**Kick-off: wrist-driven partial hand prosthesis, four fingers**

A chain of limb clinics wants a hand for people who have lost all four fingers but kept the thumb, and who are going back to workshop and farm work. Their present devices break, or stay in a drawer because they are heavy. We need a body-powered hand: bending the wrist toward the palm closes the fingers, raising it opens them. Volume is 300 a year.

**The wearer**
- The clinic sends a scan of each hand and forearm. The reference wearer's palm is 64 mm across with a 170 mm girth and ends 72 mm beyond the wrist's axis. The wrist is 41 mm thick; the forearm measures 57 x 50 mm at 93 mm above the wrist.
- The wrist moves 30° up and 45° down. It gives 3 N m in everyday use and 8 N m in a hard squeeze.

**Targets**
- Hold 0.5 kg against the thumb, with 2 N at each fingertip, half closed, from 3 N m.
- Survive the 8 N m squeeze, and a 30 N knock that pushes a fingertip back or sideways.
- Mass up to 300 g.
- Up to 85 mm wide across the knuckles, for pockets and tool handles.
- On the forearm, end within 130 mm of the wrist's axis and stand no higher than 75 mm over it, to fit under a work sleeve.
- 300,000 grasps between services, in dust and rain, without oiling.
- The wearer sets, with the other hand, the wrist angle at which the grip starts.
- What touches the palm comes out for washing.
- Skin contact to ISO 10993.
- A clinic replaces a broken finger with hand tools.

**Cost**
Aim for €1,200 a device in parts and workshop time, without the clinic's fitting. Parts that differ for every wearer must not eat that up in hand work. Processes and suppliers are open.

The designer's answer:

## What the wrist must deliver

Two newtons at a fingertip about 50 mm from the knuckle take 100 N mm there. Four fingertips then press the thumb with 8 N. Holding 0.5 kg (5 N) on two gripping faces needs a friction coefficient of 5/16 = 0.31, so the fingers need soft, grippy faces.

The knock is harder on the fingers than the grip. On the longest finger, 30 N acts 60 mm from the knuckle: 1.8 N m. The 8 N m squeeze sizes everything between hand and forearm.

## Finding enough pull in one wrist

A lace over the back of the wrist pulls one cord per finger. A finger takes up about 19 mm of cord; the outer cords fan out, so the puller needs 21 mm. Stretch and give take about 7 mm more: 28 mm in all.

| Choice | Taken | Rejected | Why |
|---|---|---|---|
| Lace height | On a pedestal, two runs 43 and 48 mm over the axis when open, about 23 and 27 when closed | Along the skin, about 25 mm up | From 12° up to 45° down, 25 mm x 1.0 rad gives 25 mm, too little. The high lace averages 35 mm and draws 35 mm |
| Sharing the pull | Floating bar in a loop of lace | Cords tied straight to the forearm | The first finger to touch would stall the wrist. The bar can swing |
| Finger drive | One cord past both joints, springs to open | Rods that couple the joints | Rods fix one closing shape; a cord lets the joints settle on the object |
| Wrist joint | One hinge, little-finger side | A hinge on each side | A 43 mm leaf on the thumb side would run across the thumb's opening |
| Shells | Printed from the scan | Laminated on a cast | Hand lay-up of 600 different shells a year works against the cost aim |

## Torque at each finger joint

Half closed, the lace stands about 35 mm over the axis: 3 N m / 35 mm = 86 N, or 21 N per cord.

| Joint | Travel | Needed | Cord x arm, less spring |
|---|---|---|---|
| Knuckle | 80° | 100 N mm | 21 x 7.9 - 17 = 149 N mm |
| Middle joint | 62° | 2 N x 35 mm = 70 N mm | 21 x 7.5 - 17 = 140 N mm |

A third of the knuckle's torque is left for friction, and the wrist hinge alone takes more than half of that. In a closed, hard squeeze the lace carries 8 N m / 25 mm = 320 N, and each cord 80 N if all four share it.

## Fingers that take a knock

The fingers are 14 mm wide on a 20 mm pitch, which fits a 76 mm plate. One base serves all four fingers; two lengths of middle link and two of tip make up the hand. That keeps the number of moulds down.

Each middle link has tongues that sit in the forks of base and tip. The open stop is a ridge on the link's back, about 5 mm over the pivot: 1,800 / 5 = 360 N on 7 mm², about 50 MPa. The glass-filled nylon carries that in compression: even damp, it bears about 100 MPa.

The cord bends over a sheave and under a roller at a radius of three of its own diameters, because tight bends wear a braid. Polished eyelets guide it through the link.

## One hinge against 11 N m of tilt

The lace runs about 34 mm to the side of the hinge: 320 N x 34 mm = 11 N m of tilt. Two dry polymer thrust faces, 18 mm across, carry it at an estimated 30 MPa; the bush is rated for 80.

The socket's leaf is 4 mm half-hard 301. Beside its first screw 9 mm of width remain: 11,000 / (9 x 4²/6) = 460 MPa, against a yield of about 760. At 3 mm it would be 815 and yield. The cuff's leaf is 5 mm of 7075, lighter, and runs 74 mm up the strut to hand the tilt to the band. The hollow post is riveted, so no thread can work loose.

## What each process asks for

| Pieces | Material | Process | Demands on the shape |
|---|---|---|---|
| Socket, cuff, bar | PA12 | Powder printing | Ways out for powder; hollow where thick |
| Bases, links, tips | PA6-GF30 | Injection moulding | Draft, pockets open to the palm; bores made in a jig |
| Finger pads | TPU | Overmoulding | Pockets that key them |
| Tip covers | Silicone | Pressed over a core | Must stretch off |
| Liner | Silicone | Pressed in a mould printed for each wearer | Peels off its core |
| Knuckle plate | Aluminium 6061-T6 | Milling | T-slots open at both ends |
| Cuff leaf | Aluminium 7075-T6 | Milling | Two set-ups |
| Socket leaf | 301 | Laser cutting | Flat; holes finished in a jig |
| Hinge post | 304 | Turning, riveting | Tenon, journal and thrust face in one chucking |
| Pivot pins | 303 | Turning | Head at one end |
| Sleeves, sheaves, rollers | Acetal | Turning | Round |
| Springs | 301 | Coiling | Straight legs |
| Anchors for liner and lining | 316 | Milling, tapping, parting off | Square neck on a round bar |
| Cuff lining | Foam | Cut from sheet | The forearm's room is a plain cone |

## Bought in

The lace reel with its ratchet knob, a 20 mm watch strap, the hinge's bush and washer, dowels, eyelets, inserts and screws are bought. The knob shortens the lace and so sets the wrist angle at which the grip starts; pulling it up lets the lace go.

There is no wiring. The 0.7 mm lace crosses the wrist in free air. Each 0.9 mm polyethylene cord is clamped in the bar by its own screw, which sets that cord's length.

## Putting it together, and taking it apart

1. Fit sheave, roller and pins to each base. Drop the springs into the link, catch them with their sleeves, then pin on tip and base.
2. Slide the bases into the plate, screw them from behind, and screw the plate to the socket. Fit the liner.
3. Rivet the hinge, slide it into the cuff's strut and screw it.
4. Fit lining, reel and strap, then join socket and hinge.
5. Thread lace and cords, set their lengths, and pull on the covers last.

To change a finger, the clinic lets the lace go, frees the finger's cord, takes out three plate screws and the finger's own screw, and slides the base out. The liner comes out after two screws.

## Check against the brief

| Target | Verdict |
|---|---|
| 0.5 kg; 2 N at a fingertip | Not shown yet. Little is left after the hinge's friction: 21 x 7.9 x 2.5 / 3 - 17 = 121 N mm at the knuckle, for 100. What wheels, eyelets and bar take must be worked out; to be tested |
| 8 N m squeeze | Not yet met on paper. The strut's nylon is estimated at up to 36 MPa against 48, but with a 3.2 mm skin single points at the screw holes reach up to 55, over that strength, and may bed in. A pad therefore makes the skin 5.2 mm thick round these holes. Where the skin alone carries the load, that leaves 55 x 3.2 / 5.2 = 34 MPa; where the screws' heads press on the nylon, or the whole strut bends, it helps less. Before release these points must be worked out afresh with the pad and stay safely below 48, and the strut must then bear the squeeze in a test. The reel's supplier must confirm that reel and lace hold 320 N |
| 30 N knock | Open stop 50 MPa; the forks' sideways bending is still to be worked out; both directions to be tested |
| 300 g | Estimate 240 g; thick printed walls and the steel in the hinge could bring about 275 g. To be weighed |
| 85 mm across the knuckles | Met: 76 mm |
| 130 mm up the forearm | Met: about 113 mm |
| 75 mm over the axis | Met: about 66 mm, at the knob |
| Wrist 30° up, 45° down | Met; raised beyond 12° the lace only slackens |
| 300,000 grasps, no oil | All bearings run dry; to be tested in dust and rain, with cords and springs |
| Grip start set by the other hand | Met, by the knob |
| Washable | Met: the liner comes out |
| ISO 10993 | To be tested |
| Finger changed with hand tools | Met |
| €1,200 | Not costed: parts and hand work, also for each liner's mould, must be priced before release. Served by printed shells, the shared base, and the bought reel and strap |

The design has these weak spots:
- The wrist has no stop and no overload release, so the hinge must bear whatever the wearer gives. Whether falls bring more than 8 N m is an open question to the clinics.
- The wide thrust faces take an estimated 0.5 of the wrist's 3 N m as friction.
- The bar evens the pull between the two sides of the hand, not between all four fingers. In a squeeze on two fingers a cord takes 160 N or more; cords, pins and wheels have yet to be checked for that.
- The riveted hinge is replaced whole.
- Each liner needs its own mould.
- In a fist the cords may graze the socket's back. This stays open: their clearance must be found over the whole travel, and the back lowered where they touch.

design.py (build123d, millimetres) builds the pieces and their assembly, and ends with product, the parts list, where each made piece names the folder of its shop programs. Its other words: bodies: what moves as one, the first standing still; joins: how the copies of a body hold; joints: a tree, each at 0 in the pose drawn; holds_by: the pair that keeps a setting, or hand, or load; stops: copies that meet at the end of a range; couples: gears, screws, belts and cables; springs: their two ends; cables: drawn only; order: each copy with the way it comes from, and how far; show: about six seconds of the product at work; stands: false if it is held, hung or bolted down; mounted: what a wall, door or bench holds; set: formed after fitting; in_place: wound, tied or threaded where it sits; yearly: how many are made in a year; spec: the ratings, loads, sizes and flows of such a product; tools: tool points with their payload. Part 1 of 2:

FILE: design.py
"""Wrist-driven partial hand prosthesis, right hand, four fingers.

Pieces are drawn with X toward the fingertips, Y toward the thumb and Z out of the back of the hand.
"""
import functools
import math
from bisect import bisect
from itertools import accumulate

from build123d import *


# ---- Knuckle plate
finger_pitch = 20
finger_ys = [(k - 1.5) * finger_pitch for k in range(4)]  # little, ring, middle, index
plate_length, plate_thick, plate_top, plate_bottom = 76, 6, 6, -8.5
slot_floor, slot_depth, slot_width, slot_mouth = 2.4, 2, 12.5, 9.6
tab_ys = [-finger_pitch, 0, finger_pitch]
tab_length, tab_width, tab_thick, tab_z, tab_screw_x, tab_play = 9, 10, 5, -1, -5, 0.6
foot_screw_z = -4

# ---- Fingers
base_length = 22.2
link_lengths = {"short": 28.4, "long": 34.9}
tip_lengths = {"short": 30.2, "long": 41.2}
finger_sizes = [("short", "short"), ("short", "long"), ("long", "long"), ("short", "long")]  # link, tip
finger_width, finger_top, cheek_radius, crown = 14, 6.2, 6, 3.4
link_width, link_bottom, link_crown, shoulder = 12.8, -6.8, 5, 6.2
link_seam_x, link_seam_width, link_seam_depth = 16.5, 0.4, 0.15  # two cross the back of the long link, as far apart as it is longer
knuckle_rest, tip_rest = 8, 44  # open: the link against the base, the tip's chord against the link
knuckle_travel, tip_travel = 80, 62  # closed: 88 and 90 degrees from a straight finger
draft, fit, pocket_radius, lead_in, hole_lead = 1, 0.2, 0.5, 0.4, 0.3
foot_x = cheek_radius - base_length
knuckle_x = slot_floor - foot_x
fork_width, fork_ceiling, fork_back = 8.7, 4.2, -10.8
fork_step, fork_step_ceiling = -7.4, 0.2  # behind this step the walls close in on the sheave and carry its pin
fork_ledge, fork_ledge_ceiling = -8.6, -0.4  # clear of the roller, those walls reach further down under the pin
tongue_width, tongue_radius = 8.3, 4
spring_slot, slot_ceiling, slot_reach = 5, 3.8, 8.5
base_roof_end, tip_roof_start = 2.4, -1.5
nose_width = 4.6  # the ridge's ends are the open stops: each lies flat on 7 mm2, and 30 N against a fingertip presses it with 50 MPa
cord_notch_end, cord_notch_mouth = -7.1, 6  # the notch's end stands 0.25 off the sheave's rims, and keeps the cord in the groove
base_bevel = [(0, 4.2, 5.6), (3, 6.6, 4.2), (0, 7, 2)]  # corners of the facet on each shoulder, from the plate's face
recess_d, recess_depth = 8, 0.9
pivot_d, pivot_press, pivot_head_d, pivot_head = 3, 0.03, 4.5, 0.8
pivot_length = finger_width - recess_depth - 0.2
pivot_knurl = 1.6  # under the head, where the pin sits in its cheek
guide_d, guide_length, guide_press, guide_knurl = 2, 12, 0.02, 2  # dowels with one knurled end
sheave_at, roller_at, tip_anchor = (-10.6, 2.6), (-6.9, -3.3), (13, 1.8)  # the pins that the cord runs round and ends on
# The sheave's pin is no longer than the base's neck is wide, so that it sits two diameters from every edge. It is hardened: 80 N in the cord bend it with 350 MPa
short_guide_d, short_guide_length, short_guide_press, short_guide_knurl = 1.5, 8, 0.04, 1.5  # only the knurl is tight
short_guide_mouth_d, knock_out_d, drill_point = 1.7, 1, 118  # the knurl passes freely through the base's thin shoulder
cord_d, cord_hole_d, cord_z = 0.9, 1.6, -4.6
wheel_root_d, wheel_groove, wheel_play = 4.6, 0.5, 0.1  # the cord bends round three of its diameters
# The cords fan in at up to 25 degrees; the sheave's wide vee takes 42 before a cord reaches a rim, and a cord is three times as thick as the gap beside it
sheave_d, sheave_width, sheave_land, sheave_play = 7.2, 4.2, 0.25, 0.25
roller_d, roller_length = 5.4, 8.5
eyelet_d, eyelet_length, eyelet_bore, eyelet_rim_d, eyelet_rim, eyelet_glue = 2, 4, 1.4, 3.4, 0.6, 0.1
pad_margin, pad_width, pad_bottom = 9.2, 14.2, -9.4
web_width, key_width, key_ceiling = 3.6, 2.6, 3.3  # pockets that key the urethane
tip_fork_end, tip_pad_start, tip_rib = 15, 16.5, 1.6
tip_ceiling = [(-8, -1.9), (-1.7, fork_ceiling), (1, fork_ceiling), (tip_fork_end, 6.4)]
tip_key_ceilings = {"long": [(tip_pad_start + 0.7, 6.6), (22, 5.9), (32, 2)], "short": [(tip_pad_start + 0.7, 6.2), (21.5, 4.8)]}
# Sections of a tip: x, half width, underside, back
tip_rows = {"long": [(-8, 7, -6.4, 6.2), (-3, 7, -6.4, 6.2), (2, 7, -5.7, 6.9), (8, 6.9, -4.2, 8.6), (14, 6.8, -3.9, 9.3), (21, 6.7, -3.8, 8.6), (28, 6.6, -4.2, 6.2), (35.2, 6.3, -4.2, 2.8)],
            "short": [(-8, 7, -6.4, 6.2), (-3, 7, -6.4, 6.2), (2, 7, -5.7, 6.9), (8, 6.9, -4.2, 8.6), (13, 6.8, -4.1, 9.1), (18, 6.8, -4.4, 8.5), (24.2, 6.7, -4.8, 6.6)]}
tip_end_radius = 2.2
cover_wall, cover_stretch, cover_slant = 0.8, 0.4, 8  # moulded 6% smaller than the tip
cover_starts = {"long": 11.5, "short": 9.8}

# ---- Return springs
spring_wire, spring_radius, spring_coils, spring_pitch, spring_leg = 0.6, 3, 6, 0.65, 7
spring_preloads = {"knuckle": 50, "tip": 60}  # degrees; 9 N mm lift a finger's 4, and the knuckle starts to move first
sleeve_d, sleeve_press, sleeve_play = 4.5, 0.06, 0.15  # pressing closes the bore by a third of the play

# ---- Socket and liner. Sections: x, y from and to, z from and to, fullness
socket_rows = [(-80, -28.5, 35.5, -26, 20, 2.6), (-64, -29.3, 40.3, -27, 21, 2.6), (-47, -31.5, 42.5, -25, 21, 2.7), (-29, -34, 38.5, -22, 18, 3),
               (-16, -35.8, 38.2, -17, 13.5, 3.5), (-7, -37.1, 38.1, -11.5, 9, 5), (0, -38, 38, plate_bottom, plate_top, 9)]  # the back falls away under the drawn cords
socket_wall, liner_wall, socket_swell = 2.5, 1.5, (0.6, 0.6, 2.4, 0.5, 0, 0, 0)  # the wall is thicker along the hinge
stump_end, stump_dome = -12, 16  # inside the liner the palm has 64 across and a girth of 170
socket_axis, rim_radius = (4, -1), 1.2
nose_skin, nose_rib, nose_reach, drain_d = 2, 1.5, 14, 2.5  # the nose is hollow between the plate's tabs
# Trim lines: x, and the angle about the axis from the thumb side over the back
socket_trim = [(-59, 13), (-68.5, 28), (-67.5, 55), (-66.8, 90), (-67, 130), (-70.5, 160), (-74, 184), (-71, 206), (-62, 232), (-54, 258), (-39, 276), (-26, 298), (-24.5, 326), (-30, 352), (-44, 365)]
liner_trim = [(-72, 0), (-66.5, 45), (-65.5, 90), (-66, 135), (-71, 180), (-65, 228), (-67, 270), (-73, 315)]
thumb_at, thumb_way, thumb_hole = (-45, 28, -15), (0, 0.74, -0.67), (34, 42)  # round the ball of the thumb
socket_screws, screw_boss, screw_boss_d, screw_boss_blend, screw_boss_foot = [(-56, -11.5), (-56, 16)], 1.8, 9.6, 3, (10.4, 3.7)  # last, the swelling's radius and depth at its foot
washer_d, washer_land, washer_sunk, washer_hole_d = 8, 0.35, 0.15, 4.3
anchor_flange_d, anchor_flange, anchor_d, anchor_flats, anchor_length, anchor_play, anchor_squeeze = 12, 0.7, 8, 6, 2.3, 0.15, 0.2
socket_anchor_seat, cuff_anchor_seat = 2.7, 3.5  # under the outer face
liner_boss_d, liner_boss_floor = 15, 1.2  # the liner swells outward under each anchor, into a flat land in the shell

# ---- Wrist hinge. An everyday grip is 3 N m; nothing limits a harder one, so hinge, strut and hook are sized for 8 N m, which tilts the hinge with 11 N m.
wrist_x, wrist_z, wrist_rest = -86, -4, 12
wrist_range = (wrist_rest - 30, wrist_rest + 45)  # the wearer's 30 up and 45 down; the hinge has no stop of its own
lace_pull = 320  # N, at 8 N m with the fist closed
leaf_eye_d, leaf_play = 18, 0.2  # the eye is as wide as its thrust faces need
socket_leaf_y, socket_leaf_thick, socket_leaf_width, socket_leaf_length, socket_leaf_holes = -26.5, 4, 13, 43, (19, 34)  # length and holes
socket_pad_wall, leaf_washer, socket_pad_rows = 3.4, 1, [(-3, 10, 58, 36), (socket_leaf_thick + 3.4, 11, 45, 17)]  # height over the leaf's inner face, from, to, width
socket_pad_edge = 0.9  # the pad's foot is rounded, as it stands out at the wrist and at the heel of the hand
cuff_leaf_thick, cuff_leaf_width, cuff_leaf_length, cuff_leaf_holes = 5, 12, 74, (32, 44)  # length and holes
cuff_leaf_neck, cuff_leaf_blend = 18, 20  # it narrows from the eye over this length, so that it stays wide beside the bush
cuff_leaf_taper, cuff_leaf_slope, cuff_leaf_edge = 32, 3.5, 0.5  # its inner face falls away with the forearm
strut_ledge, strut_mouth, strut_relief, strut_skin = 20, 27, 0.4, 5.2  # the leaf bears on the strut behind its tip and runs on inside it
strut_pad_rows = [(3.4, 36, 22), (cuff_leaf_thick + strut_skin + 0.2, 28, 14)]  # round the leaf's screws, where the strut alone is 3.2 over the leaf: height over the leaf's inner face, length and width
sheath_play, ledge_length = 0.3, 3  # the sheath's floor is clear of the leaf but for the ledge, which lies ahead of the mouth and can spring
post_d, post_play, post_head, post_rim, post_fillet, hinge_play = 10, 0.15, 2.6, 0.8, 0.4, 0.1  # pressing closes the bush's bore by 0.06 of the post's play, and damp by as much again
post_bore, tenon_d, tenon_press, rivet_d, rivet_depth = 5, 8, 0.03, 10.4, 1.2
bush_d, bush_flange, bush_press, thrust_washer, thrust_washer_play = 12, 1, 0.06, 1, 0.08  # a flanged bush after ISO 3547 and its washer
post_length = bush_flange + cuff_leaf_thick + thrust_washer + hinge_play
cuff_leaf_y = socket_leaf_y - socket_leaf_thick - hinge_play / 2 - bush_flange

# ---- Cuff, from the wrist axis
cuff_rows = [(-118, -43, 32, -32, 34.6, 2.3), (-85, -41, 30, -30, 32.6, 2.3), (-55, -40.3, 29, -27, 30, 2.25), (-28, -39.4, 28, -23, 23.5, 2.15), (0, -35, 27, -20, 18, 2.1)]
forearm_rows = [(-120, -36.2, 28.6, -28.8, 30.8, 2.2), (2, -26.8, 22.5, -17.5, 16.5, 2.2)]  # a cone, so that the lining can be cut from sheet; the wall is 4 at the strap and grows to 9 along the strut
lining_wall, lining_glue, cuff_rim_radius = 2, 0.05, 2
band_skin, band_room_x, band_room_length, band_room_z, band_room_height, band_vent_reach = 1.8, -93, 26, -1, 42, 32  # the thick wall is hollow behind the leaf
cuff_axis = (-4, 3)
cuff_trim = [(-108, 27), (-113, 42), (-113, 72), (-111.5, 110), (-109.5, 150), (-110, 190), (-112, 230), (-112, 270), (-112, 302), (-109, 320), (-99, 324), (-88, 322), (-83.5, 308), (-78.5, 287),
             (-67, 256), (-55.5, 227), (-42, 215), (-28, 211), (-16.5, 209), (-11.5, 201), (-11, 186), (-12.5, 172), (-21, 163), (-35, 158), (-46, 149), (-52.5, 136), (-53.5, 118), (-52, 97), (-57, 74), (-68, 54), (-75, 39), (-80, 28), (-89, 24), (-100, 24)]
cuff_screw, patch_depth, patch_size, patch_shift = (-98, 1.6), 0.3, (18, 12), 3.5
# The reel stands so high that the lace passes 43 to 48 over the wrist's axis when open and 22 to 27 when closed, clear of a wrist 41 thick
reel_at, reel_way, reel_heading = (-37.5, 4.8, 52.5), (0.33, -0.58, 0.75), (1, -0.17, -0.17)
pedestal_rows = [(-83, -10, 17, 48, 40, 0), (-65, -3, 33, 33, 26, 4), (-51, 2, 43, 29, 17, 22)]  # centre, length, width and tilt
pedestal_top = (25, 14, 1)  # length, width and shift under the seat
pedestal_room, vent_d = [(-75, -5, 26, 29, 23, 0), (-65, -1.5, 33, 23, 16, 4), (-52, 3, 42, 19, 9, 22)], 5  # it is hollow; the powder runs out under the lining

knob_d, reel_height, reel_flange, reel_ear, reel_ear_d = 23, 10, 1.2, (-14.3, 0), 7
reel_cup_d, reel_bore, reel_cup, reel_post_d = 19.5, 17, 7, 5
seat_thick, hook_wall, hook_width, hook_relief, relief_arc = 5.5, 4, 19, 0.8, 120  # the hook holds the flange against the lace
hook_lip, lip_arc, hook_play = 2, 44, 0.25  # between the two runs of lace
ratchet_teeth, pawls, spool_dogs, knob_flutes = 30, 3, 8, 24
lace_d, lace_exit_x, lace_exit_y, lace_z, lace_spread = 0.7, 7.8, 8.5, 2.9, 0.25

# ---- Strap, a bought 20 mm watch strap, cut to length and punched. Paths: y, z in the cuff's section, from the screw that holds each half
strap_x, strap_width, strap_thick, strap_eye_d, strap_corner = -93.5, 20, 2, 5.6, 6
strap_foot, strap_squeeze, strap_stretch, strap_washer = 5, 0.3, 0.08, 0.8  # the flat run to each side of a screw
upper_foot, lower_foot, buckle_bar = ((24.8, 23.7), -50), ((5, -31.6), 12), (38.8, -3.5)  # place and heading
buckle_strap_path = [(34.8, 9.5), buckle_bar]
tail_strap_path = [(19.5, -26.5), (29, -17.4), (38, -10.4), (42.8, -5.8), (43.2, 0.5), (40.7, 8.5), (36.3, 17), (31.2, 24), (26.5, 29.6)]
strap_slot, strap_slot_pitch, strap_slot_first, strap_slots, buckle_slot = (2.4, 5), 5.8, 11, 13, 6
buckle_front, buckle_wire = (37.4, -13.8), 2
keeper_along, keeper_length, keeper_wall, keeper_gap = 16, 8, 1.2, 7.4

# ---- Cable bar
bar_at, bar_tilt, bar_rise, bar_travel = (-29, -3.3, 23), 14, 9, 21  # a finger takes up 19 of cord; the outer cords fan out and need 21
bar_pitch = 11.5
bar_ys = [(k - 1.5) * bar_pitch for k in range(4)]
bar_boss_d, bar_top, bar_bottom, bar_rail_top, bar_front, bar_back = 9.5, 5, -2.3, 4, 6.5, -2.5
knot_d, knot_depth, bar_skid = 3, 2, 0.6
bar_flare = [(-2.4, 0.7, 0.7), (-1, 0.95, 0.85), (0.1, 1.5, 0.95)]  # from the bar's front: place, half width and half height
lace_way, lace_slope, saddle_radius, saddle_lip = 1.2, 14, 5, 1  # the lace's passage rises over the cords
bight_reach = 9

floor_gap = 35.5
MIN, MID, MAX = Align.MIN, Align.CENTER, Align.MAX


# ---------------------------------------------------------------- sculpted bodies
def section(x, y0, y1, z0, z1, n, mid, slope):
    """The outline across X at x. n: 2 is an ellipse, 6 nearly square. Both halves lean in from mid by slope."""
    y, half, edges = (y0 + y1) / 2, (y1 - y0) / 2, []
    for high in (z1 - mid, z0 - mid):
        lean = slope * abs(high)
        turns = [k * math.pi / 400 for k in range(401)]
        rise = [abs(math.sin(t)) ** (2 / n) if 0 < k < 400 else 0 for k, t in enumerate(turns)]
        fine = [Vector(x, y + (half - lean * r) * math.copysign(abs(math.cos(t)) ** (2 / n), math.cos(t)), mid + high * r) for t, r in zip(turns, rise)]
        run = [0, *accumulate((b - a).length for a, b in zip(fine, fine[1:]))]
        spots = [(bisect(run, s := run[-1] * k / 16) - 1, s) for k in range(1, 16)]
        points = [fine[0], *(fine[i] + (fine[i + 1] - fine[i]) * ((s - run[i]) / (run[i + 1] - run[i])) for i, s in spots), fine[-1]]
        ways = [Vector(0, -lean, way * high).normalized() * (run[-1] / 16) for way in (1, -1)]
        edges.append(Edge.make_spline(points, ways, parameters=list(range(17)), scale=False))
    return Wire(edges)


def even(rows, count):
    """Rows at even steps, on curves that pass through the given ones and never overshoot them."""
    steps = [math.hypot(b[0] - a[0], max(abs(v - u) for u, v in zip(a[1:5], b[1:5]))) for a, b in zip(rows, rows[1:])]
    rates = [[(v - u) / h for u, v in zip(a, b)] for a, b, h in zip(rows, rows[1:], steps)]
    slopes = [rates[0], *([2 * p * q / (p + q) if p * q > 0 else 0 for p, q in zip(a, b)] for a, b in zip(rates, rates[1:])), rates[-1]]
    out = []
    for i in range(count):
        s, k = i * sum(steps) / (count - 1), 0
        while k < len(steps) - 1 and s > steps[k]:
            s, k = s - steps[k], k + 1
        t, h = s / steps[k], steps[k]
        out.append([(1 + 2 * t) * (1 - t) ** 2 * a + t * (1 - t) ** 2 * h * p + t * t * (3 - 2 * t) * b + t * t * (t - 1) * h * q
                    for a, b, p, q in zip(rows[k], rows[k + 1], slopes[k], slopes[k + 1])])
    return out


def inset(rows, walls):
    """The rows moved inward by a wall on each side: y from, y to, z from, z to."""
    out = []
    for k, r in enumerate(rows):
        a, b = rows[max(k - 1, 0)], rows[min(k + 1, len(rows) - 1)]
        out.append((r[0], *(r[i] + walls[i - 1] * math.hypot(1, (b[i] - a[i]) / (b[0] - a[0])) * (1 if i % 2 else -1) for i in range(1, 5)), r[5]))
    return out


def rounded_end(rows, end, depth, across, high):
    """The rows up to x = end, closed over depth by an edge that takes so much off each side, across and in height."""
    fine = even(rows, 200)
    out = [r for r in rows if r[0] < end - depth - 1]
    for angle in (0, 15, 30, 45, 60, 72, 84):
        x, off = end - depth * (1 - math.sin(math.radians(angle)) / math.sin(math.radians(84))), 1 - math.cos(math.radians(angle))
        _, y0, y1, z0, z1, n = min(fine, key=lambda r: abs(r[0] - x))
        out.append((x, y0 + across * off, y1 - across * off, z0 + high * off, z1 - high * off, n))
    return out


def lofted(rows, count=16, mid=None, slope=0):
    """A smooth solid along X through the rows; mid is the height of its widest line, if that is level."""
    return Solid.make_loft([section(*r, (r[3] + r[4]) / 2 if mid is None else mid, slope) for r in even(rows, count)])


def trimmed_zone(trim, axis, inside):
    """The part of a thick tube about the limb's axis that a trim line bounds, on the side of the point inside."""
    y, z = axis
    steps = [0, *accumulate(math.hypot(b[0] - a[0], 0.55 * ((b[1] - a[1] + 180) % 360 - 180)) for a, b in zip(trim, trim[1:] + trim[:1]))]
    rails = [Edge.make_spline([Vector(x, y + r * math.cos(math.radians(a)), z + r * math.sin(math.radians(a))) for x, a in trim], periodic=True, parameters=steps) for r in (6, 70)]
    along = Plane((-140, y, z), x_dir=(0, 1, 0), z_dir=(1, 0, 0))
    tube = Solid.make_cylinder(60, 160, along).cut(Solid.make_cylinder(9, 160, along))
    parts = tube.split(Face.make_surface_from_curves(*rails), Keep.ALL)
    return next(s for s in parts if s.is_inside(inside))


def outer_rim(shell, body):
    """The edges along which a shell cut from the body was trimmed, on its outside."""
    skin, seams = body.shell(), body.edges()
    return [e for e in shell.edges() if skin.distance_to(e @ 0.4) < 0.01 and min(seam.distance_to(e @ 0.4) for seam in seams) > 0.01]


def seat(body, x, y, side=1):
    """The plane that touches a body over (side 1) or under (side -1) the point x, y."""
    point, normal = max(body.find_intersection_points(Axis((x, y, 0), (0, 0, side))), key=lambda hit: side * hit[0].Z)
    return Plane(point, x_dir=Vector(0, 1, 0).cross(normal), z_dir=normal)


def turned(point, angle):
    """A point x, z of a link that is bent toward the palm by angle, as the link before it sees it."""
    c, s = math.cos(math.radians(angle)), math.sin(math.radians(angle))
    return point[0] * c + point[1] * s, point[1] * c - point[0] * s


def lean(height):
    return abs(height) * math.tan(math.radians(draft))


def across(y=0):
    """The plane of a finger's side view, x to the right and z up, facing the little-finger side."""
    return Plane.XZ.offset(-y)


# ---------------------------------------------------------------- fingers
def finger_section(x, width, bottom, back, radius):
    """Flat drafted sides, an oval back and rounded lower edges."""
    half, side = width / 2, finger_top - back
    with BuildSketch(Plane.YZ.offset(x)) as s:
        Polygon((half, 0), (half - lean(side), side), (lean(side) - half, side), (-half, 0), (lean(bottom) - half, bottom), (half - lean(bottom), bottom), align=None)
        fillet(s.vertices().group_by(Axis.Y)[0], radius)
        with BuildLine():
            top = Bezier((half - lean(side), side), (half - lean(side + 0.6 * back), side + 0.6 * back), (0.55 * half, finger_top), (0, finger_top))
            mirror(top, Plane.YZ)
            Line((lean(side) - half, side), (half - lean(side), side))
        make_face()
    return s.sketch


def drafted(outline, up, down):
    """A plan outline drawn up and down from the parting plane."""
    with BuildPart() as p:
        with BuildSketch() as plan:
            Polygon(*outline, align=None)
        extrude(plan.sketch, up, dir=(0, 0, 1), taper=draft)
        extrude(plan.sketch, down, dir=(0, 0, -1), taper=draft)
    return p.part


def both_sides(half):
    """A whole outline from its half on the thumb side."""
    return [(x, -y) for x, y in half] + half[::-1]


def pocket(x0, x1, width, ceiling, y=0, round_ceiling=True):
    """A drafted pocket that is open toward the palm; the sizes hold at its ceiling."""
    with BuildPart() as p:
        with BuildSketch(Plane.XY.offset(ceiling)), Locations((x0, y)):
            Rectangle(x1 - x0, width, align=(MIN, MID))
        extrude(amount=-ceiling - 11, taper=-0.6)
        fillet(p.edges().sort_by(Axis.Z)[4:None if round_ceiling else 8], pocket_radius)
    return p.part


def pivot_recesses():
    with BuildPart() as p:
        for side in (1, -1):
            with Locations(Plane((0, side * (finger_width / 2 - recess_depth), 0), z_dir=(0, side, 0))):
                Cylinder(recess_d / 2, 3, align=(MID, MID, MIN))
    return p.part


def stop_face(x, angle):
    """The plane through the end of a fork's roof, square to a link that lies at that angle to the fork."""
    nx, nz = turned((1, 0), angle)
    return Plane((x, 0, fork_ceiling), z_dir=(nx, 0, nz))


def pivot_bore():
    """Reamed through both cheeks, with a lead-in on the side that the pin comes from."""
    with BuildPart() as p:
        with Locations(Plane((0, finger_width / 2 - recess_depth, 0), z_dir=(0, 1, 0))):
            Cylinder(pivot_d / 2, finger_width, align=(MID, MID, MAX))
            Cone(pivot_d / 2, pivot_d / 2 + hole_lead, hole_lead, align=(MID, MID, MAX))
    return p.part


def cross_hole(spot, d):
    return Solid.make_cylinder(d / 2, 20, Plane((spot[0], -10, spot[1]), z_dir=(0, 1, 0)))


def short_guide_hole():
    """A free mouth, the pin's seat with a floor to stop on, and a way for a punch that drives the pin out.
    The pin enters on the little-finger side, so that its knurl grips away from the moulding's weld line."""
    mouth, bore, way_out, end = short_guide_mouth_d / 2, short_guide_d / 2, knock_out_d / 2, short_guide_length / 2
    slope = 1 / math.tan(math.radians(drill_point / 2))
    with BuildPart() as p:
        with BuildSketch(Plane.XY.offset(sheave_at[1])), Locations((sheave_at[0], 0)):
            Polygon((0, finger_width), (0, -finger_width), (mouth, -finger_width), (mouth, -end), (bore, (mouth - bore) * slope - end),
                    (bore, end), (way_out, end + (bore - way_out) * slope), (way_out, finger_width), align=None)
        revolve(axis=Axis((sheave_at[0], 0, sheave_at[1]), (0, 1, 0)))
    return p.part


def base_pockets():
    """The fork, and the notch in its roof whose end lies flat on the link's nose when the finger is open."""
    half, top = nose_width / 2, finger_top + 0.8
    with BuildPart() as notch:
        with BuildSketch(Plane.XY.offset(fork_ceiling - 0.5)):
            Polygon(*both_sides([(base_roof_end - 0.2, half + 0.2), (base_roof_end + 2, half + 0.5), (cheek_radius + 0.5, fork_width / 2 - 0.1)]), align=None)
        extrude(amount=top - fork_ceiling + 0.5)
        split(bisect_by=stop_face(base_roof_end, knuckle_rest))
    steps = [pocket(fork_ledge, fork_step + 2, fork_width, fork_step_ceiling), pocket(fork_back, fork_step + 1, fork_width - 0.05, fork_ledge_ceiling)]
    return [pocket(fork_step, 8, fork_width, fork_ceiling) + steps, notch.part]


def cord_notch():
    """The cord dives in here. The notch is a close box round the sheave, and opens out behind it."""
    half, floor = (sheave_width + sheave_play) / 2, sheave_at[1] - sheave_d / 2 - fit
    with BuildPart() as p:
        with BuildSketch(Plane.XY.offset(floor)):
            Polygon(*both_sides([(foot_x - 1, cord_notch_mouth / 2 + 0.3), (sheave_at[0] - sheave_d / 2, half), (cord_notch_end, half)]), align=None)
        extrude(amount=finger_top + 1 - floor, taper=-0.6)
    return p.part


def base_moulding():
    face = plate_thick - knuckle_x + fit
    foot_front, foot, neck = foot_x + slot_depth - fit, slot_width / 2 - fit, slot_mouth / 2 - fit
    stop = turned((shoulder + lean(link_bottom), link_bottom), knuckle_rest + knuckle_travel)
    with BuildPart() as t_foot:
        add(drafted(both_sides([(foot_x, foot), (foot_front, foot), (foot_front, neck), (face + 0.6, neck)]), plate_top - fit, -plate_bottom - fit))
        chamfer(t_foot.edges().group_by(Axis.Z)[0], lead_in)
    with BuildPart() as p:
        extrude(finger_section(face, finger_width, plate_bottom, crown, 1), 20)
        with BuildSketch(Plane.XZ):  # the underside stops the link when the finger is closed
            with BuildLine():
                Polyline((cheek_radius, 0), (cheek_radius - lean(3.5), 3.5), (cheek_radius - 1.2, 7), (face + lean(7), 7), (face, 0), (face + lean(9), -9), (stop[0] - 4, -9), (stop[0] - 1, stop[1]), stop, (0, -cheek_radius))
                RadiusArc((0, -cheek_radius), (cheek_radius, 0), -cheek_radius)
            make_face()
        extrude(amount=10, both=True, mode=Mode.INTERSECT)
        for side in (1, -1):
            a, b, c = (Vector(face + x, side * y, z) for x, y, z in base_bevel)
            split(bisect_by=Plane(a, z_dir=(b - a).cross(c - a) * side), keep=Keep.BOTTOM)
        add(t_foot.part)
        add([*base_pockets(), cord_notch()], mode=Mode.SUBTRACT)
        add(pivot_recesses(), mode=Mode.SUBTRACT)
    return p.part


def make_finger_base():
    with BuildPart() as p:
        add(base_moulding())
        add(pivot_bore(), mode=Mode.SUBTRACT)
        add([short_guide_hole(), cross_hole(roller_at, guide_d - guide_press)], mode=Mode.SUBTRACT)
        with Locations(Plane((foot_x, 0, foot_screw_z), z_dir=(1, 0, 0))):  # for an M2.5 insert
            Cylinder(3.5 / 2, fork_back - foot_x + 0.5, align=(MID, MID, MIN), mode=Mode.SUBTRACT)
    return p.part


def link_slots(size):
    length = link_lengths[size]
    return [pocket(*ends, spring_slot, slot_ceiling, round_ceiling=False) for ends in ((-6, slot_reach), (length - slot_reach, length + 6))]


def link_keys(size):
    return [pocket(pad_margin + 1, link_lengths[size] - pad_margin - 1, key_width, key_ceiling, side * (web_width + key_width) / 2) for side in (1, -1)]


@functools.cache
def link_body(size):
    length = link_lengths[size]
    start = turned((base_roof_end, fork_ceiling), -knuckle_rest)[0] + 0.02
    end = length + turned((tip_roof_start, fork_ceiling), tip_rest)[0] - 0.02
    wide = tongue_width / 2 - 0.3
    with BuildPart() as ridge:
        extrude(finger_section(0, link_width, link_bottom, link_crown, 1.2), length + 3)
        with BuildSketch(Plane.XY.offset(slot_ceiling)):
            Polygon(*both_sides([(start, nose_width / 2), (start + 2.6, nose_width / 2 + 0.2), (shoulder + 0.4, wide), (length - 4.8, wide), (length - 2.1, nose_width / 2), (end, nose_width / 2)]), align=None)
        extrude(amount=4, mode=Mode.INTERSECT)
    with BuildPart() as tongues:
        add(drafted(both_sides([(-6, tongue_width / 2), (length + 6, tongue_width / 2)]), 5, 5))
        with BuildSketch(Plane.XZ):
            SlotCenterPoint((length / 2, 0), (0, 0), 2 * tongue_radius)
        extrude(amount=6, both=True, mode=Mode.INTERSECT)
        chamfer(tongues.edges().filter_by(lambda e: abs((e @ 0.5).Y) > spring_slot / 2 and abs((e @ 0.5).Z) > 1), lead_in)  # leads into the forks
        with Locations((length / 2, 0, slot_ceiling - 0.5)):
            Box(length + 12, spring_slot, 2, align=(MID, MID, MIN), mode=Mode.SUBTRACT)
    with BuildPart() as p:
        extrude(finger_section(0, link_width, link_bottom, link_crown, 1.2), length + 3)
        add(drafted(both_sides([(shoulder, 9), (length - shoulder, 9)]), 8, 8), mode=Mode.INTERSECT)
        add(ridge.part)
        add(tongues.part)
    return p.part


def link_seam(x):
    with BuildPart() as p:
        with Locations((x, 0, 1)):
            Box(link_seam_width, finger_width, finger_top, align=(MIN, MID, MIN))
        floor = finger_section(x - 1, link_width - 2 * link_seam_depth, link_bottom, link_crown, 1.2)
        extrude(floor.moved(Pos(0, 0, -link_seam_depth)), 2, mode=Mode.SUBTRACT)
    return p.part


def link_moulding(size):
    with BuildPart() as p:
        add(link_body(size))
        add(link_slots(size) + link_keys(size), mode=Mode.SUBTRACT)
        if size == "long":
            add([link_seam(link_seam_x + length - link_lengths["short"]) for length in link_lengths.values()], mode=Mode.SUBTRACT)
    return p.part


def cord_mouths(size):
    return [Plane((slot_reach, 0, cord_z), z_dir=(-1, 0, 0)), Plane((link_lengths[size] - slot_reach, 0, cord_z), z_dir=(1, 0, 0))]


def middle_link(size):
    with BuildPart() as p:
        add(link_moulding(size))
        add([cross_hole((x, 0), sleeve_d) for x in (0, link_lengths[size])], mode=Mode.SUBTRACT)
        with Locations(*cord_mouths(size)):  # the cord passes on the palm side of both pins, through an eyelet at each end
            Hole((eyelet_d + eyelet_glue) / 2, link_lengths[size] / 2 - slot_reach + 1)
    return p.part


def link_pad_body(size):
    with BuildPart() as p:
        with BuildSketch(), Locations((link_lengths[size] / 2, 0)):
            Rectangle(link_lengths[size] - 2 * pad_margin, pad_width)
        extrude(amount=pad_bottom, taper=draft)
        fillet(p.edges().group_by(Axis.Z)[0].filter_by(Axis.X), 3)
        fillet(p.faces().sort_by(Axis.Z)[0].edges().filter_by(Axis.Y), 0.6)
    return p.part


def link_pad(size):
    with BuildPart() as p:
        add(link_pad_body(size))
        add(link_body(size), mode=Mode.SUBTRACT)
        for key in link_keys(size):
            add(key & Solid.make_box(40, 20, key_ceiling - link_bottom + 2, Plane((0, -10, link_bottom - 1))))
    return p.part


def make_middle_link_short():
    return middle_link("short")


def make_middle_link_long():
    return middle_link("long")


def make_link_pad_short():
    return link_pad("short")


def make_link_pad_long():
    return link_pad("long")


@functools.cache
def tip_body(size, grown=0):
    rows = inset([(x, -half, half, under, back, 3.3) for x, half, under, back in tip_rows[size]], [-grown] * 4)
    end, edge = tip_lengths[size] - cheek_radius + grown, tip_end_radius + grown
    rows[-1] = (end, *rows[-1][1:])
    return lofted(rounded_end(rows, end, edge + 0.8, edge, edge), 30, 0, math.tan(math.radians(1.5)))


def sloping_pocket(ceiling, width, y=0):
    """A pocket whose ceiling follows the back of the tip."""
    (x0, _), (x1, _) = ceiling[0], ceiling[-1]
    with BuildPart() as p:
        add(pocket(x0, x1, width, 8, y))
        with BuildSketch(Plane.XZ):
            Polygon((x0 - 1, -12), (x1 + 1, -12), (x1 + 1, ceiling[-1][1]), *ceiling[::-1], (x0 - 1, ceiling[0][1]), align=None)
        extrude(amount=6, both=True, mode=Mode.INTERSECT)
    return p.part


def tip_fork():
    return sloping_pocket(tip_ceiling, fork_width - 0.05)


def tip_notch():
    """Its end lies flat on the link's nose when the finger is open."""
    with BuildPart() as p:
        with BuildSketch(Plane.XY.offset(-1)):
            Polygon(*both_sides([(-7, fork_width / 2 + 0.05), (-5.6, fork_width / 2 + 0.05), (-4, nose_width / 2 + 0.25), (tip_roof_start + 0.3, nose_width / 2 + 0.2)]), align=None)
        extrude(amount=9)
        split(bisect_by=stop_face(tip_roof_start, -tip_rest), keep=Keep.BOTTOM)
    return p.part


def tip_keys(size):
    return [sloping_pocket(tip_key_ceilings[size], key_width, side * (tip_rib + key_width) / 2) for side in (1, -1)]


def tip_pad_zone():
    with BuildPart() as p:
        with BuildSketch(Plane.XZ):
            Polygon((tip_pad_start, 0), (tip_pad_start - 0.3, -9), (45, -9), (45, 0), align=None)
        extrude(amount=10, both=True)
    return p.part


def tip_moulding(size):
    stop = turned((-shoulder - lean(link_bottom), link_bottom), -tip_rest - tip_travel)
    with BuildPart() as p:
        add(tip_body(size))
        with BuildSketch(Plane.XZ):  # round cheeks
            Circle(cheek_radius)
            Polygon((0, -cheek_radius), (stop[0] - 1.5, stop[1]), (stop[0] + 1, stop[1]), (stop[0] + 3, -7), (45, -7), (45, 12), (8, 12), turned((0, cheek_radius), -22), align=None)
        extrude(amount=10, both=True, mode=Mode.INTERSECT)
        add(tip_pad_zone(), mode=Mode.SUBTRACT)  # the hard back runs on over the pad as the nail
        add([tip_fork(), tip_notch(), *tip_keys(size)], mode=Mode.SUBTRACT)
        add(pivot_recesses(), mode=Mode.SUBTRACT)
    return p.part


def fingertip(size):
    with BuildPart() as p:
        add(tip_moulding(size))
        add([pivot_bore(), cross_hole(tip_anchor, guide_d - guide_press)], mode=Mode.SUBTRACT)
    return p.part


def tip_pad(size):
    """The urethane pulp under the cover"""
    with BuildPart() as p:
        add(tip_pad_zone())
        for key in tip_keys(size):
            add(key & Solid.make_box(40, 20, 12, Plane((0, -10, -1))))
        add(tip_body(size), mode=Mode.INTERSECT)
    return p.part


def cover_mouth(size):
    return Plane((cover_starts[size], 0, 0), z_dir=(math.cos(math.radians(cover_slant)), 0, -math.sin(math.radians(cover_slant))))


def tip_cover(size):
    with BuildPart() as p:
        add(tip_body(size, cover_wall))
        split(bisect_by=cover_mouth(size))
        add(tip_body(size, -cover_stretch), mode=Mode.SUBTRACT)
    return p.part


def make_fingertip_short():
    return fingertip("short")


def make_fingertip_long():
    return fingertip("long")


def make_tip_pad_short():
    return tip_pad("short")


def make_tip_pad_long():
    return tip_pad("long")


def make_tip_cover_short():
    return tip_cover("short")


def make_tip_cover_long():
    return tip_cover("long")


def make_pivot_pin():
    """Knurled under its head. The knurl is left plain here, like a thread"""
    with BuildPart() as p:
        Cylinder(pivot_head_d / 2, pivot_head, align=(MID, MID, MIN))
        Cylinder((pivot_d + pivot_press) / 2, pivot_length, align=(MID, MID, MAX))
        chamfer([p.edges().sort_by(Axis.Z)[k] for k in (0, -1)], 0.3)
    return p.part


def make_pivot_sleeve():
    """Pressed through both tongues and the coil between them: it keeps the spring in the link, and turns on the pin"""
    with BuildPart() as p:
        Cylinder((sleeve_d + sleeve_press) / 2, tongue_width)
        chamfer(p.edges().sort_by(Axis.Z)[0], hole_lead)
        Hole((pivot_d + sleeve_play) / 2)
        chamfer(p.edges().group_by(Axis.Z)[-1].sort_by(SortBy.RADIUS)[0], hole_lead)
    return p.part


def sheave_flank():
    """Where the groove's round floor runs into a flank, and where the flank meets the rim: radius and height."""
    centre, rim = Vector(wheel_root_d / 2 + wheel_groove, 0), Vector(sheave_d / 2, sheave_width / 2 - sheave_land)
    reach = rim - centre
    return centre + reach.normalized().rotate(Axis.Z, math.degrees(math.acos(wheel_groove / reach.length))) * wheel_groove, rim


def wheel_bore(pin_d, length):
    with BuildPart() as p:
        Cylinder((pin_d + wheel_play) / 2, length)
        with Locations((0, 0, length / 2)):
            Cone((pin_d + wheel_play) / 2, (pin_d + wheel_play) / 2 + hole_lead, hole_lead, align=(MID, MID, MAX))
    return p.part


def make_cord_sheave():
    """Turns on its pin in the base's notch"""
    floor, rim = sheave_flank()
    with BuildPart() as p:
        with BuildSketch(Plane.XZ):
            with BuildLine():
                Polyline((0, 0), (0, sheave_width / 2), (rim.X, sheave_width / 2), rim, floor)
                RadiusArc(floor, (wheel_root_d / 2, 0), -wheel_groove)
                Line((wheel_root_d / 2, 0), (0, 0))
            make_face()
            mirror(about=Plane.XZ)
        revolve(axis=Axis.Z)
        add(wheel_bore(short_guide_d, sheave_width), mode=Mode.SUBTRACT)
    return p.part


def make_cord_roller():
    """A waisted drum that fills the fork behind the knuckle: a slack cord has no edge to fall off, and slides back to the middle"""
    with BuildPart() as p:
        with BuildSketch(Plane.XZ):
            with BuildLine():
                Polyline((roller_d / 2, -roller_length / 2), (0, -roller_length / 2), (0, roller_length / 2), (roller_d / 2, roller_length / 2))
                ThreePointArc((roller_d / 2, roller_length / 2), (wheel_root_d / 2, 0), (roller_d / 2, -roller_length / 2))
            make_face()
        revolve(axis=Axis.Z)
        add(wheel_bore(guide_d, roller_length), mode=Mode.SUBTRACT)
    return p.part


def leg_rise(ceiling):
    """The angle at which a spring's leg leaves the top of the coil so that its end touches a ceiling."""
    return math.degrees(math.asin((ceiling - spring_wire / 2) / math.hypot(spring_radius, spring_leg)) - math.atan2(spring_radius, spring_leg))


def spring_path(joint):
    """Leg, coil and leg, in the frame of the link before the joint; also the angle that the coil winds through."""
    (x0, z0), (x1, z1) = tip_ceiling[-2:]
    over_leg = z0 + (z1 - z0) * (spring_leg - 1.3 - x0) / (x1 - x0)
    first, last = {"knuckle": (leg_rise(fork_ceiling), knuckle_rest - leg_rise(slot_ceiling)), "tip": (leg_rise(slot_ceiling), tip_rest - leg_rise(over_leg))}[joint]
    wound = 360 * spring_coils + last - first
    long = spring_pitch * wound / 360
    place = Plane((0, -long / 2, 0), x_dir=(math.sin(math.radians(first)), 0, math.cos(math.radians(first))), z_dir=(0, 1, 0))
    coil = place * Edge.make_helix(spring_pitch, long, spring_radius)
    return [Edge.make_line(coil @ 0 - (coil % 0) * spring_leg, coil @ 0), coil, Edge.make_line(coil @ 1, coil @ 1 + (coil % 1) * spring_leg)], wound


def return_spring(joint):
    path = Wire(spring_path(joint)[0])
    with BuildPart() as p:
        with BuildSketch(Plane(path @ 0, z_dir=path % 0)):
            Circle(spring_wire / 2)
        sweep(path=path)
    return p.part


def make_knuckle_spring():
    return return_spring("knuckle")


def make_tip_spring():
    return return_spring("tip")


# ---------------------------------------------------------------- plate, socket and liner
def make_knuckle_plate():
    with BuildPart() as p:
        with BuildSketch(Plane.XY.offset(plate_bottom)):
            Rectangle(plate_thick, plate_length, align=(MIN, MID))
            with Locations(*[(slot_floor, y) for y in finger_ys]):  # T-slots for the finger bases
                Rectangle(slot_depth, slot_width, align=(MIN, MID), mode=Mode.SUBTRACT)
                Rectangle(plate_thick, slot_mouth, align=(MIN, MID), mode=Mode.SUBTRACT)
        extrude(amount=plate_top - plate_bottom)
        with Locations(*[(0, y, tab_z) for y in tab_ys]):
            Box(tab_length, tab_width, tab_thick, align=(MAX, MID, MID))
        with Locations(*[(tab_screw_x, y, tab_z) for y in tab_ys]):
            Cylinder(3 / 2, tab_thick, mode=Mode.SUBTRACT)  # M3
        with Locations(*[Plane((0, y, foot_screw_z), z_dir=(1, 0, 0)) for y in finger_ys]):
            Cylinder(2.7 / 2, slot_floor, align=(MID, MID, MIN), mode=Mode.SUBTRACT)
    return p.part


@functools.cache
def socket_body():
    return lofted(socket_rows, 20)


@functools.cache
def stump(depth):
    """The room for the hand, so deep inside the socket's wall."""
    rows = [(r[0], r[1] + swell, *r[2:]) for r, swell in zip(inset(socket_rows, [socket_wall + depth] * 4), socket_swell)]
    rows[0] = (rows[0][0] - 1 - depth, *rows[0][1:])
    return lofted(rounded_end(rows, stump_end - depth, stump_dome - depth, 14 - depth, 8.5 - depth), 24)


def thumb_opening():
    with BuildPart() as p:
        with BuildSketch(Plane(thumb_at, x_dir=(1, 0, 0), z_dir=thumb_way).offset(-18)):
            Ellipse(thumb_hole[0] / 2, thumb_hole[1] / 2)
        extrude(amount=34)
    return p.part


def liner_screw_hole(anchor_seat):
    """A countersink for the washer outside, and inside a square pocket that keeps the anchor from turning."""
    rim, neck, side = washer_d / 2 + 0.1, washer_hole_d / 2, anchor_flats + 2 * anchor_play
    land = washer_sunk + washer_land - 0.1
    with BuildPart() as p:
        with BuildSketch(Plane.XZ):
            Polygon((0, 1), (rim, 1), (rim, -land), (neck, neck - rim - land), (neck, -anchor_seat), (0, -anchor_seat), align=None)
        revolve(axis=Axis.Z)
        with BuildSketch(Plane.XY.offset(-anchor_seat)):
            RectangleRounded(side, side, 0.4)
        extrude(amount=-4)
    return p.part


def screw_swelling():
    """The shell rises gently to each liner screw, so that the bar skids over it."""
    (radius, depth), top = screw_boss_foot, screw_boss_d / 2
    with BuildPart() as p:
        with BuildSketch(Plane.XZ):
            with BuildLine():
                Polyline((radius, -depth), (0, -depth), (0, 0), (top, 0))
                TangentArc((top, 0), (radius, -depth), tangent=(1, -0.2))
            make_face()
        revolve(axis=Axis.Z)
    return p.part


def anchor_floor(place):
    """The liner's face under an anchor's flange, before that squeezes it."""
    return place.offset(-socket_anchor_seat - anchor_length - anchor_squeeze)


def liner_boss(place, play=0):
    radius = liner_boss_d / 2 + play
    with BuildPart() as p:
        with Locations(anchor_floor(place).offset(liner_boss_floor)):
            Cone(radius + 2.5, radius, 5, align=(MID, MID, MAX))
    return p.part


def tab_screw_z():
    return tab_z + tab_thick / 2 - 10.3


def leaf_outline(length, width):
    with BuildSketch() as s:
        Circle(leaf_eye_d / 2)
        SlotCenterPoint(((length - width / 2) / 2, 0), (0, 0), width)
        fillet(s.vertices().filter_by(lambda v: 1 < v.X < leaf_eye_d / 2 - 0.1), 5)
    return s.sketch


def leaf_neck(end, play=0):
    """The corners of the cuff leaf's neck, whose flanks touch the eye and reach the shank's width at end."""
    eye, shank = leaf_eye_d / 2 + play, Vector(end, cuff_leaf_width / 2 + play)
    touch = shank.normalized().rotate(Axis.Z, math.degrees(math.acos(eye / shank.length))) * eye
    return both_sides([(touch.X, touch.Y), (shank.X, shank.Y)])


def cuff_leaf_outline():
    with BuildSketch() as s:
        Circle(leaf_eye_d / 2)
        SlotCenterPoint(((cuff_leaf_length - cuff_leaf_width / 2) / 2, 0), (0, 0), cuff_leaf_width)
        Polygon(*leaf_neck(cuff_leaf_neck), align=None)
        fillet(s.vertices().filter_by_position(Axis.X, cuff_leaf_neck - 1, cuff_leaf_neck + 1), cuff_leaf_blend)
    return s.sketch


def leaf_seat(length, width, low, high):
    """Room for a leaf's shank, between two heights over its inner face; its round end takes the thrust of the lace."""
    with BuildPart() as p:
        with BuildSketch(Plane.XY.offset(low)):
            SlotCenterPoint(((length - width / 2) / 2, 0), (0, 0), width + 2 * leaf_play)
        extrude(amount=high - low)
    return p.part


socket_leaf_plane = Plane((wrist_x, socket_leaf_y, wrist_z), x_dir=(1, 0, 0), z_dir=(0, -1, 0))
cuff_leaf_plane = Plane((0, cuff_leaf_y, 0), x_dir=(-1, 0, 0), z_dir=(0, -1, 0))
cuff_leaf_underside = Plane((cuff_leaf_taper, 0, 0)).rotated((0, -cuff_leaf_slope, 0))


def socket_seats():
    return [seat(socket_body(), *spot).offset(screw_boss) for spot in socket_screws]


def nose_rooms():
    """Open toward the plate, which covers them; each drains toward the palm."""
    with BuildPart() as p:
        with BuildSketch(Plane.YZ.offset(-nose_reach)):
            Rectangle(plate_length, plate_length)
            with Locations(*[(y, 0) for y in tab_ys]):
                Rectangle(tab_width + tab_play + 2 * nose_rib, plate_length, mode=Mode.SUBTRACT)
        extrude(amount=nose_reach)
        add(lofted(inset(socket_rows, [nose_skin] * 4), 20), mode=Mode.INTERSECT)
        add(stump(-nose_skin), mode=Mode.SUBTRACT)
        with Locations(*[(tab_screw_x, y) for y in finger_ys]):
            Cylinder(drain_d / 2, nose_reach, align=(MID, MID, MAX))
    return p.part


def make_socket():
    with BuildPart() as pad:  # covers the hinge's leaf
        for height, start, end, width in socket_pad_rows:
            with BuildSketch(socket_leaf_plane.offset(height)), Locations((start, 0)):
                RectangleRounded(end - start, width, 0.4 * width, align=(MIN, MID))
        loft()
        fillet(pad.faces().sort_by(Axis.Y)[0].edges(), 1.5)
        add(stump(-0.5), mode=Mode.SUBTRACT)
        inner = pad.faces().filter_by(lambda f: f.normal_at().Y > 0.5)
        fillet(pad.edges().filter_by(lambda e: sum(e in f.edges() for f in inner) == 1), socket_pad_edge)
    with BuildPart() as p:
        add(socket_body())
        add(stump(0), mode=Mode.SUBTRACT)
        add(trimmed_zone(socket_trim, socket_axis, (-120, 0, 30)), mode=Mode.SUBTRACT)
        fillet(outer_rim(p.part, socket_body()), rim_radius)
        add(pad.part)
        with Locations(*socket_seats()):
            add(screw_swelling())
        fillet([e for e in p.edges(Select.NEW) if socket_body().shell().distance_to(e @ 0.4) < 0.01], screw_boss_blend)
        with Locations(*socket_seats()):
            add(liner_screw_hole(socket_anchor_seat), mode=Mode.SUBTRACT)
        add([liner_boss(place, 0.1) for place in socket_seats()], mode=Mode.SUBTRACT)
        add(nose_rooms(), mode=Mode.SUBTRACT)
        with Locations(*[(0, y, tab_z + tab_play / 2) for y in tab_ys]):  # pockets for the plate's tabs, which lie on their floors
            Box(tab_length + tab_play, tab_width + tab_play, tab_thick + tab_play, align=(MAX, MID, MID), mode=Mode.SUBTRACT)
        with BuildSketch(Plane.ZY), Locations(*[(tab_z + tab_play / 2, y) for y in tab_ys]):
            Rectangle(tab_thick + tab_play + 2 * lead_in, tab_width + tab_play + 2 * lead_in)
        extrude(amount=2 * lead_in, taper=45, mode=Mode.SUBTRACT)
        with Locations(*[Plane((tab_screw_x, y, tab_screw_z()), z_dir=(0, 0, -1)) for y in tab_ys]):
            Cylinder(6.9 / 2, 4, align=(MID, MID, MIN), mode=Mode.SUBTRACT)
            CounterSinkHole(3.4 / 2, 6.72 / 2, 7, 90)
        with Locations(*[Plane((0, y, foot_screw_z), z_dir=(1, 0, 0)) for y in finger_ys]):  # room for the finger screws' heads
            Hole(5.6 / 2, 2)
        with Locations(socket_leaf_plane):  # the leaf lies inside the wall, under the liner
            add(leaf_seat(socket_leaf_length, socket_leaf_width, -4, socket_leaf_thick), mode=Mode.SUBTRACT)
        with Locations(*[socket_leaf_plane * Pos(x, 0, socket_leaf_thick) for x in socket_leaf_holes]):
            Cylinder(4.3 / 2, 6, align=(MID, MID, MIN), mode=Mode.SUBTRACT)
    return p.part


def anchor_room(place):
    """The hole for an anchor's neck in the liner, and the recess for its flange."""
    with BuildPart() as p:
        with Locations(anchor_floor(place)):
            Cylinder(anchor_d / 2, 6)
            Cylinder(anchor_flange_d / 2 + 0.1, 3, align=(MID, MID, MAX))
    return p.part


def liner_body():
    with BuildPart() as p:
        add(stump(0.1))
        add([liner_boss(place) for place in socket_seats()])
    return p.part


def make_liner():
    """The inner socket of heat-cured silicone, with an opening for the thumb."""
    with BuildPart() as p:
        add(liner_body())
        add(stump(liner_wall), mode=Mode.SUBTRACT)
        add(trimmed_zone(liner_trim, socket_axis, (-120, 0, 30)), mode=Mode.SUBTRACT)
        add(thumb_opening(), mode=Mode.SUBTRACT)
        add([anchor_room(place) for place in socket_seats()], mode=Mode.SUBTRACT)
    return p.part


def anchor_neck():
    with BuildSketch() as s:
        Circle(anchor_d / 2)
        Rectangle(anchor_flats, anchor_flats, mode=Mode.INTERSECT)
    return s.sketch


def make_anchor():
    """A flanged M3 nut: its square neck is keyed and seated in the shell, and its flange squeezes the lining and lies below its face"""
    with BuildPart() as p:
        extrude(anchor_neck(), anchor_length)
        chamfer(p.edges().group_by(Axis.Z)[-1], hole_lead)
        Cylinder(anchor_flange_d / 2, anchor_flange, align=(MID, MID, MAX))
        chamfer(p.edges().sort_by(Axis.Z)[0], hole_lead)
        Hole(3 / 2)  # M3
    return p.part

# ---------------------------------------------------------------- wrist hinge
def make_socket_leaf():
    with BuildPart() as p:
        extrude(leaf_outline(socket_leaf_length, socket_leaf_width), socket_leaf_thick)
        with Locations(Plane.XY.rotated((180, 0, 0))):  # the post is riveted flush on the wrist's side
            CounterSinkHole(tenon_d / 2, rivet_d / 2, socket_leaf_thick + 1, 90)
        with Locations((0, 0, socket_leaf_thick)):
            CounterSinkHole(tenon_d / 2, tenon_d / 2 + hole_lead, 1, 90)
        with Locations(*[(x, 0) for x in socket_leaf_holes]):
            Hole(4 / 2)  # M4
    return p.part


def make_cuff_leaf():
    """Runs the whole length of the strut, and hands the hinge's tilt over to the band."""
    with BuildPart() as p:
        extrude(cuff_leaf_outline(), cuff_leaf_thick)
        chamfer(p.edges().group_by(Axis.Z)[-1], cuff_leaf_edge)
        split(bisect_by=cuff_leaf_underside)
        with Locations(Plane.XY.rotated((180, 0, 0))):  # the bush goes in from the wrist's side
            CounterSinkHole(bush_d / 2, bush_d / 2 + lead_in, cuff_leaf_thick + 1, 90)
        with Locations(*[(x, 0) for x in cuff_leaf_holes]):
            Hole(3 / 2)  # M3
    return p.part


def hinge_post(end):
    """A hollow shoulder rivet whose wide head is the outer thrust face; end is the outline of its tenon, from the bore outward."""
    journal, tenon, rim, top = (post_d - post_play) / 2, (tenon_d + tenon_press) / 2, leaf_eye_d / 2, post_length + post_head
    with BuildPart() as p:
        with BuildSketch(Plane.XZ) as half:
            Polygon(*end, (tenon, 0), (journal, 0), (journal, post_length), (rim, post_length), (rim, post_length + post_rim), (post_d / 2, top), (post_bore / 2, top), align=None)
            fillet(half.vertices().sort_by_distance((journal, post_length))[0], post_fillet)
        revolve(axis=Axis.Z)
    return p.part


def make_hinge_post():
    """Its tenon is pressed into the socket's leaf up to the shoulder and riveted over: it has no thread to work loose."""
    return hinge_post([(post_bore / 2, -socket_leaf_thick), (rivet_d / 2, -socket_leaf_thick), ((tenon_d + tenon_press) / 2, rivet_depth - tenon_press / 2 - socket_leaf_thick)])


def make_hinge_bush():
    """Bought: a self-lubricating polymer, so that it runs dry. Its flange is the inner thrust face."""
    with BuildPart() as p:
        Cylinder((bush_d + bush_press) / 2, cuff_leaf_thick - 0.1, align=(MID, MID, MIN))
        chamfer(p.edges().sort_by(Axis.Z)[-1], hole_lead)
        Cylinder(leaf_eye_d / 2, bush_flange, align=(MID, MID, MAX))
        Hole(post_d / 2)
        chamfer(p.edges().filter_by(GeomType.CIRCLE).group_by(SortBy.RADIUS)[0], hole_lead)
    return p.part


def make_hinge_washer():
    """Bought, of the bush's polymer."""
    with BuildPart() as p:
        add(plain_washer(post_d + thrust_washer_play, leaf_eye_d, thrust_washer))
        chamfer(p.edges().group_by(Axis.Z)[-1].sort_by(SortBy.RADIUS)[0], post_fillet)
    return p.part


# ---------------------------------------------------------------- cuff and strap
@functools.cache
def cuff_body():
    return lofted(cuff_rows, 12)


@functools.cache
def forearm(depth):
    """The room for the forearm, so deep inside the cuff's wall."""
    return lofted(inset(forearm_rows, [depth] * 4), 2)


@functools.cache
def cuff_zone():
    return trimmed_zone(cuff_trim, cuff_axis, (-90, -35, 0))


reel_plane = Plane(reel_at, x_dir=Vector(reel_heading).project_to_plane(Plane((0, 0, 0), z_dir=reel_way)), z_dir=reel_way)


def reel_outline(grown=0, nose=0):
    """A disc drawn out to an ear, and forward by nose."""
    big, small, ear = knob_d / 2 + grown, reel_ear_d / 2 + grown, Vector(reel_ear)
    spread = math.degrees(math.acos((big - small) / ear.length))
    a, b = (ear.normalized().rotate(Axis.Z, turn) for turn in (spread, -spread))
    with BuildSketch() as s:
        with BuildLine():
            Line(a * big, ear + a * small)
            ThreePointArc(ear + a * small, ear + ear.normalized() * small, ear + b * small)
            Line(ear + b * small, b * big)
            ThreePointArc(b * big, ear.normalized() * -big, a * big)
        make_face()
        if nose:
            SlotCenterPoint((nose / 2, 0), (0, 0), 2 * big)
    return s.sketch


def reel_seat():
    """The floor under the reel, and the hook at its front: a curb that the flange bears on, with a round relief at its root, and a lip over the flange."""
    wall, nose, under = knob_d / 2 + 0.1, reel_cup_d / 2 + 0.4, reel_flange + hook_play
    outline = reel_outline(-0.3, hook_wall + 0.4)
    with BuildPart() as curb:
        with BuildSketch():
            add(outline)
            Circle(wall, mode=Mode.SUBTRACT)
        extrude(amount=under)
        with BuildSketch(Plane.YZ.offset(lace_exit_x + fit)):  # its ends run out beside the lace's exits
            Trapezoid(hook_width, under, 30, align=(MID, MIN))
        extrude(amount=knob_d, mode=Mode.INTERSECT)
        with BuildSketch(Plane.XZ.rotated((0, 0, -lip_arc / 2))):
            Polygon((wall + hook_wall - 0.6, under), (wall + hook_wall - 2, under + hook_lip), (nose, under + hook_lip), (nose, under + lead_in), (nose + lead_in, under), align=None)
        revolve(axis=Axis.Z, revolution_arc=lip_arc)
    with BuildPart() as p:
        extrude(outline, -seat_thick, taper=25)
        with BuildSketch(Plane.XZ.rotated((0, 0, -relief_arc / 2))), Locations((wall - hook_relief, 0)):
            Circle(hook_relief)
        revolve(axis=Axis.Z, revolution_arc=relief_arc, mode=Mode.SUBTRACT)
        add(curb.part)
    return p.part


def horn(rows, top=None):
    """A loft through the pedestal's rows, and on to its top under the reel's seat."""
    with BuildPart() as p:
        for *centre, length, width, tilt in rows:
            with BuildSketch(Plane(centre).rotated((tilt, tilt, 0))):
                RectangleRounded(length, width, 0.45 * width)
        if top:
            with BuildSketch(reel_plane.offset(-seat_thick / 2)), Locations((top[2], 0)):
                RectangleRounded(*top[:2], 0.45 * top[1])
        loft()
    return p.part


strap_plane = Plane((strap_x, 0, 0), x_dir=(0, 1, 0), z_dir=(1, 0, 0))


def strap_seat(foot, side):
    """The face of the cuff's pad under a strap's screw; x runs along the strap, and z outward."""
    (y, z), heading = foot
    along = Vector(0, 1, 0).rotate(Axis.X, heading)
    return Plane((strap_x, y, z), x_dir=along, z_dir=along.rotate(Axis.X, 90 * side)).offset(-strap_thick / 2)


strap_seats = [strap_seat(upper_foot, 1), strap_seat(lower_foot, -1)]


def cuff_seat():
    return seat(cuff_body(), *cuff_screw).offset(-patch_depth)


def strut_sheath():
    """The room for the cuff's leaf: closed all round behind the strut's tip"""
    with BuildPart() as p:
        add(leaf_seat(cuff_leaf_length, cuff_leaf_width, -sheath_play, cuff_leaf_thick))
        split(bisect_by=cuff_leaf_underside.offset(-sheath_play))
        fillet(p.edges().group_by(Axis.Z)[-1], cuff_leaf_edge + leaf_play)
        add(leaf_seat(strut_mouth, cuff_leaf_width, 1, 12))
        with BuildSketch(Plane.XY.offset(-strut_relief)):  # ahead of the ledge it opens out round the leaf's neck
            Polygon(*leaf_neck(strut_ledge, leaf_play), align=None)
        extrude(amount=12)
        with Locations((strut_ledge, 0, 0)):
            Box(ledge_length, leaf_eye_d, strut_relief, align=(MIN, MID, MAX), mode=Mode.SUBTRACT)
        with Locations((cuff_leaf_length - vent_d, 0, cuff_leaf_thick - 1)):  # lets the powder out, under the lining
            Cylinder(vent_d / 2, 8, align=(MID, MID, MAX))
    return p.part


def band_room():
    """Two holes let the powder out, under the lining."""
    side = Plane.XZ.offset(-cuff_axis[0])
    with BuildPart() as p:
        with BuildSketch(side), Locations((band_room_x, band_room_z)):
            RectangleRounded(band_room_length, band_room_height, 8)
        extrude(amount=50)
        add(lofted(inset(cuff_rows, [band_skin] * 4), 12), mode=Mode.INTERSECT)
        add(forearm(-band_skin), mode=Mode.SUBTRACT)
        with BuildSketch(side), Locations((band_room_x, band_room_z)), GridLocations(0, band_room_height / 2, 1, 2):
            Circle(vent_d / 2)
        extrude(amount=band_vent_reach)
    return p.part


def make_cuff():
    with BuildPart() as patch:  # the sunk field round the lining's screw
        with BuildSketch(Plane.XY.offset(20)), Locations((cuff_screw[0] + patch_shift, cuff_screw[1])):
            RectangleRounded(*patch_size, 1)
        extrude(amount=20)
        add(lofted(inset(cuff_rows, [patch_depth] * 4), 12), mode=Mode.SUBTRACT)
    with BuildPart() as pedestal:  # carries the reel
        add(horn(pedestal_rows, pedestal_top))
        add(horn(pedestal_room), mode=Mode.SUBTRACT)
        with Locations(reel_plane):
            add(reel_seat())
        with Locations(reel_plane * Pos(reel_ear)):  # boss round the insert
            Cylinder(reel_ear_d / 2, 6, align=(MID, MID, MAX))
        with Locations(reel_plane * Pos(*reel_ear, -6)):
            Cone(1, reel_ear_d / 2, 2.5, align=(MID, MID, MAX))
        add(forearm(-0.5), mode=Mode.SUBTRACT)
    with BuildPart() as strut_pad:  # thickens the strut's skin round the leaf's screws
        for height, length, width in strut_pad_rows:
            with BuildSketch(cuff_leaf_plane.offset(height)), Locations((sum(cuff_leaf_holes) / 2, 0)):
                RectangleRounded(length, width, 0.4 * width)
        loft()
    with BuildPart() as p:
        add(cuff_body())
        add(forearm(0), mode=Mode.SUBTRACT)
        add(cuff_zone(), mode=Mode.INTERSECT)
        fillet(outer_rim(p.part, cuff_body()), cuff_rim_radius)
        add(patch.part, mode=Mode.SUBTRACT)
        add(band_room(), mode=Mode.SUBTRACT)
        add(pedestal.part)
        add(strut_pad.part)
        with Locations(pedestal_room[1][:3]):
            Cylinder(vent_d / 2, 15, align=(MID, MID, MAX), mode=Mode.SUBTRACT)
        with Locations(reel_plane * Pos(reel_ear)):  # for an M2.5 insert
            Cylinder(3.5 / 2, 5, align=(MID, MID, MAX), mode=Mode.SUBTRACT)
        with Locations(cuff_seat()):
            add(liner_screw_hole(cuff_anchor_seat), mode=Mode.SUBTRACT)
        with BuildSketch(*strap_seats):  # flat pads under the strap's ends, with M3 inserts
            RectangleRounded(2 * strap_foot - 2, strap_width - 2, 2)
        extrude(amount=-2.6, taper=-15)
        with Locations(*strap_seats):
            Hole(4 / 2, 8)
        with Locations(cuff_leaf_plane):  # the lace bends the leaf onto the ledge near the tip and against the outer skin at its end
            add(strut_sheath(), mode=Mode.SUBTRACT)
        with Locations(*[cuff_leaf_plane * Pos(x, 0, cuff_leaf_thick + strut_skin) for x in cuff_leaf_holes]):
            Cylinder(6.9 / 2, 3, align=(MID, MID, MIN), mode=Mode.SUBTRACT)
            CounterSinkHole(3.4 / 2, 6.72 / 2, strut_skin + 2 * cuff_leaf_thick, 90)
    return p.part
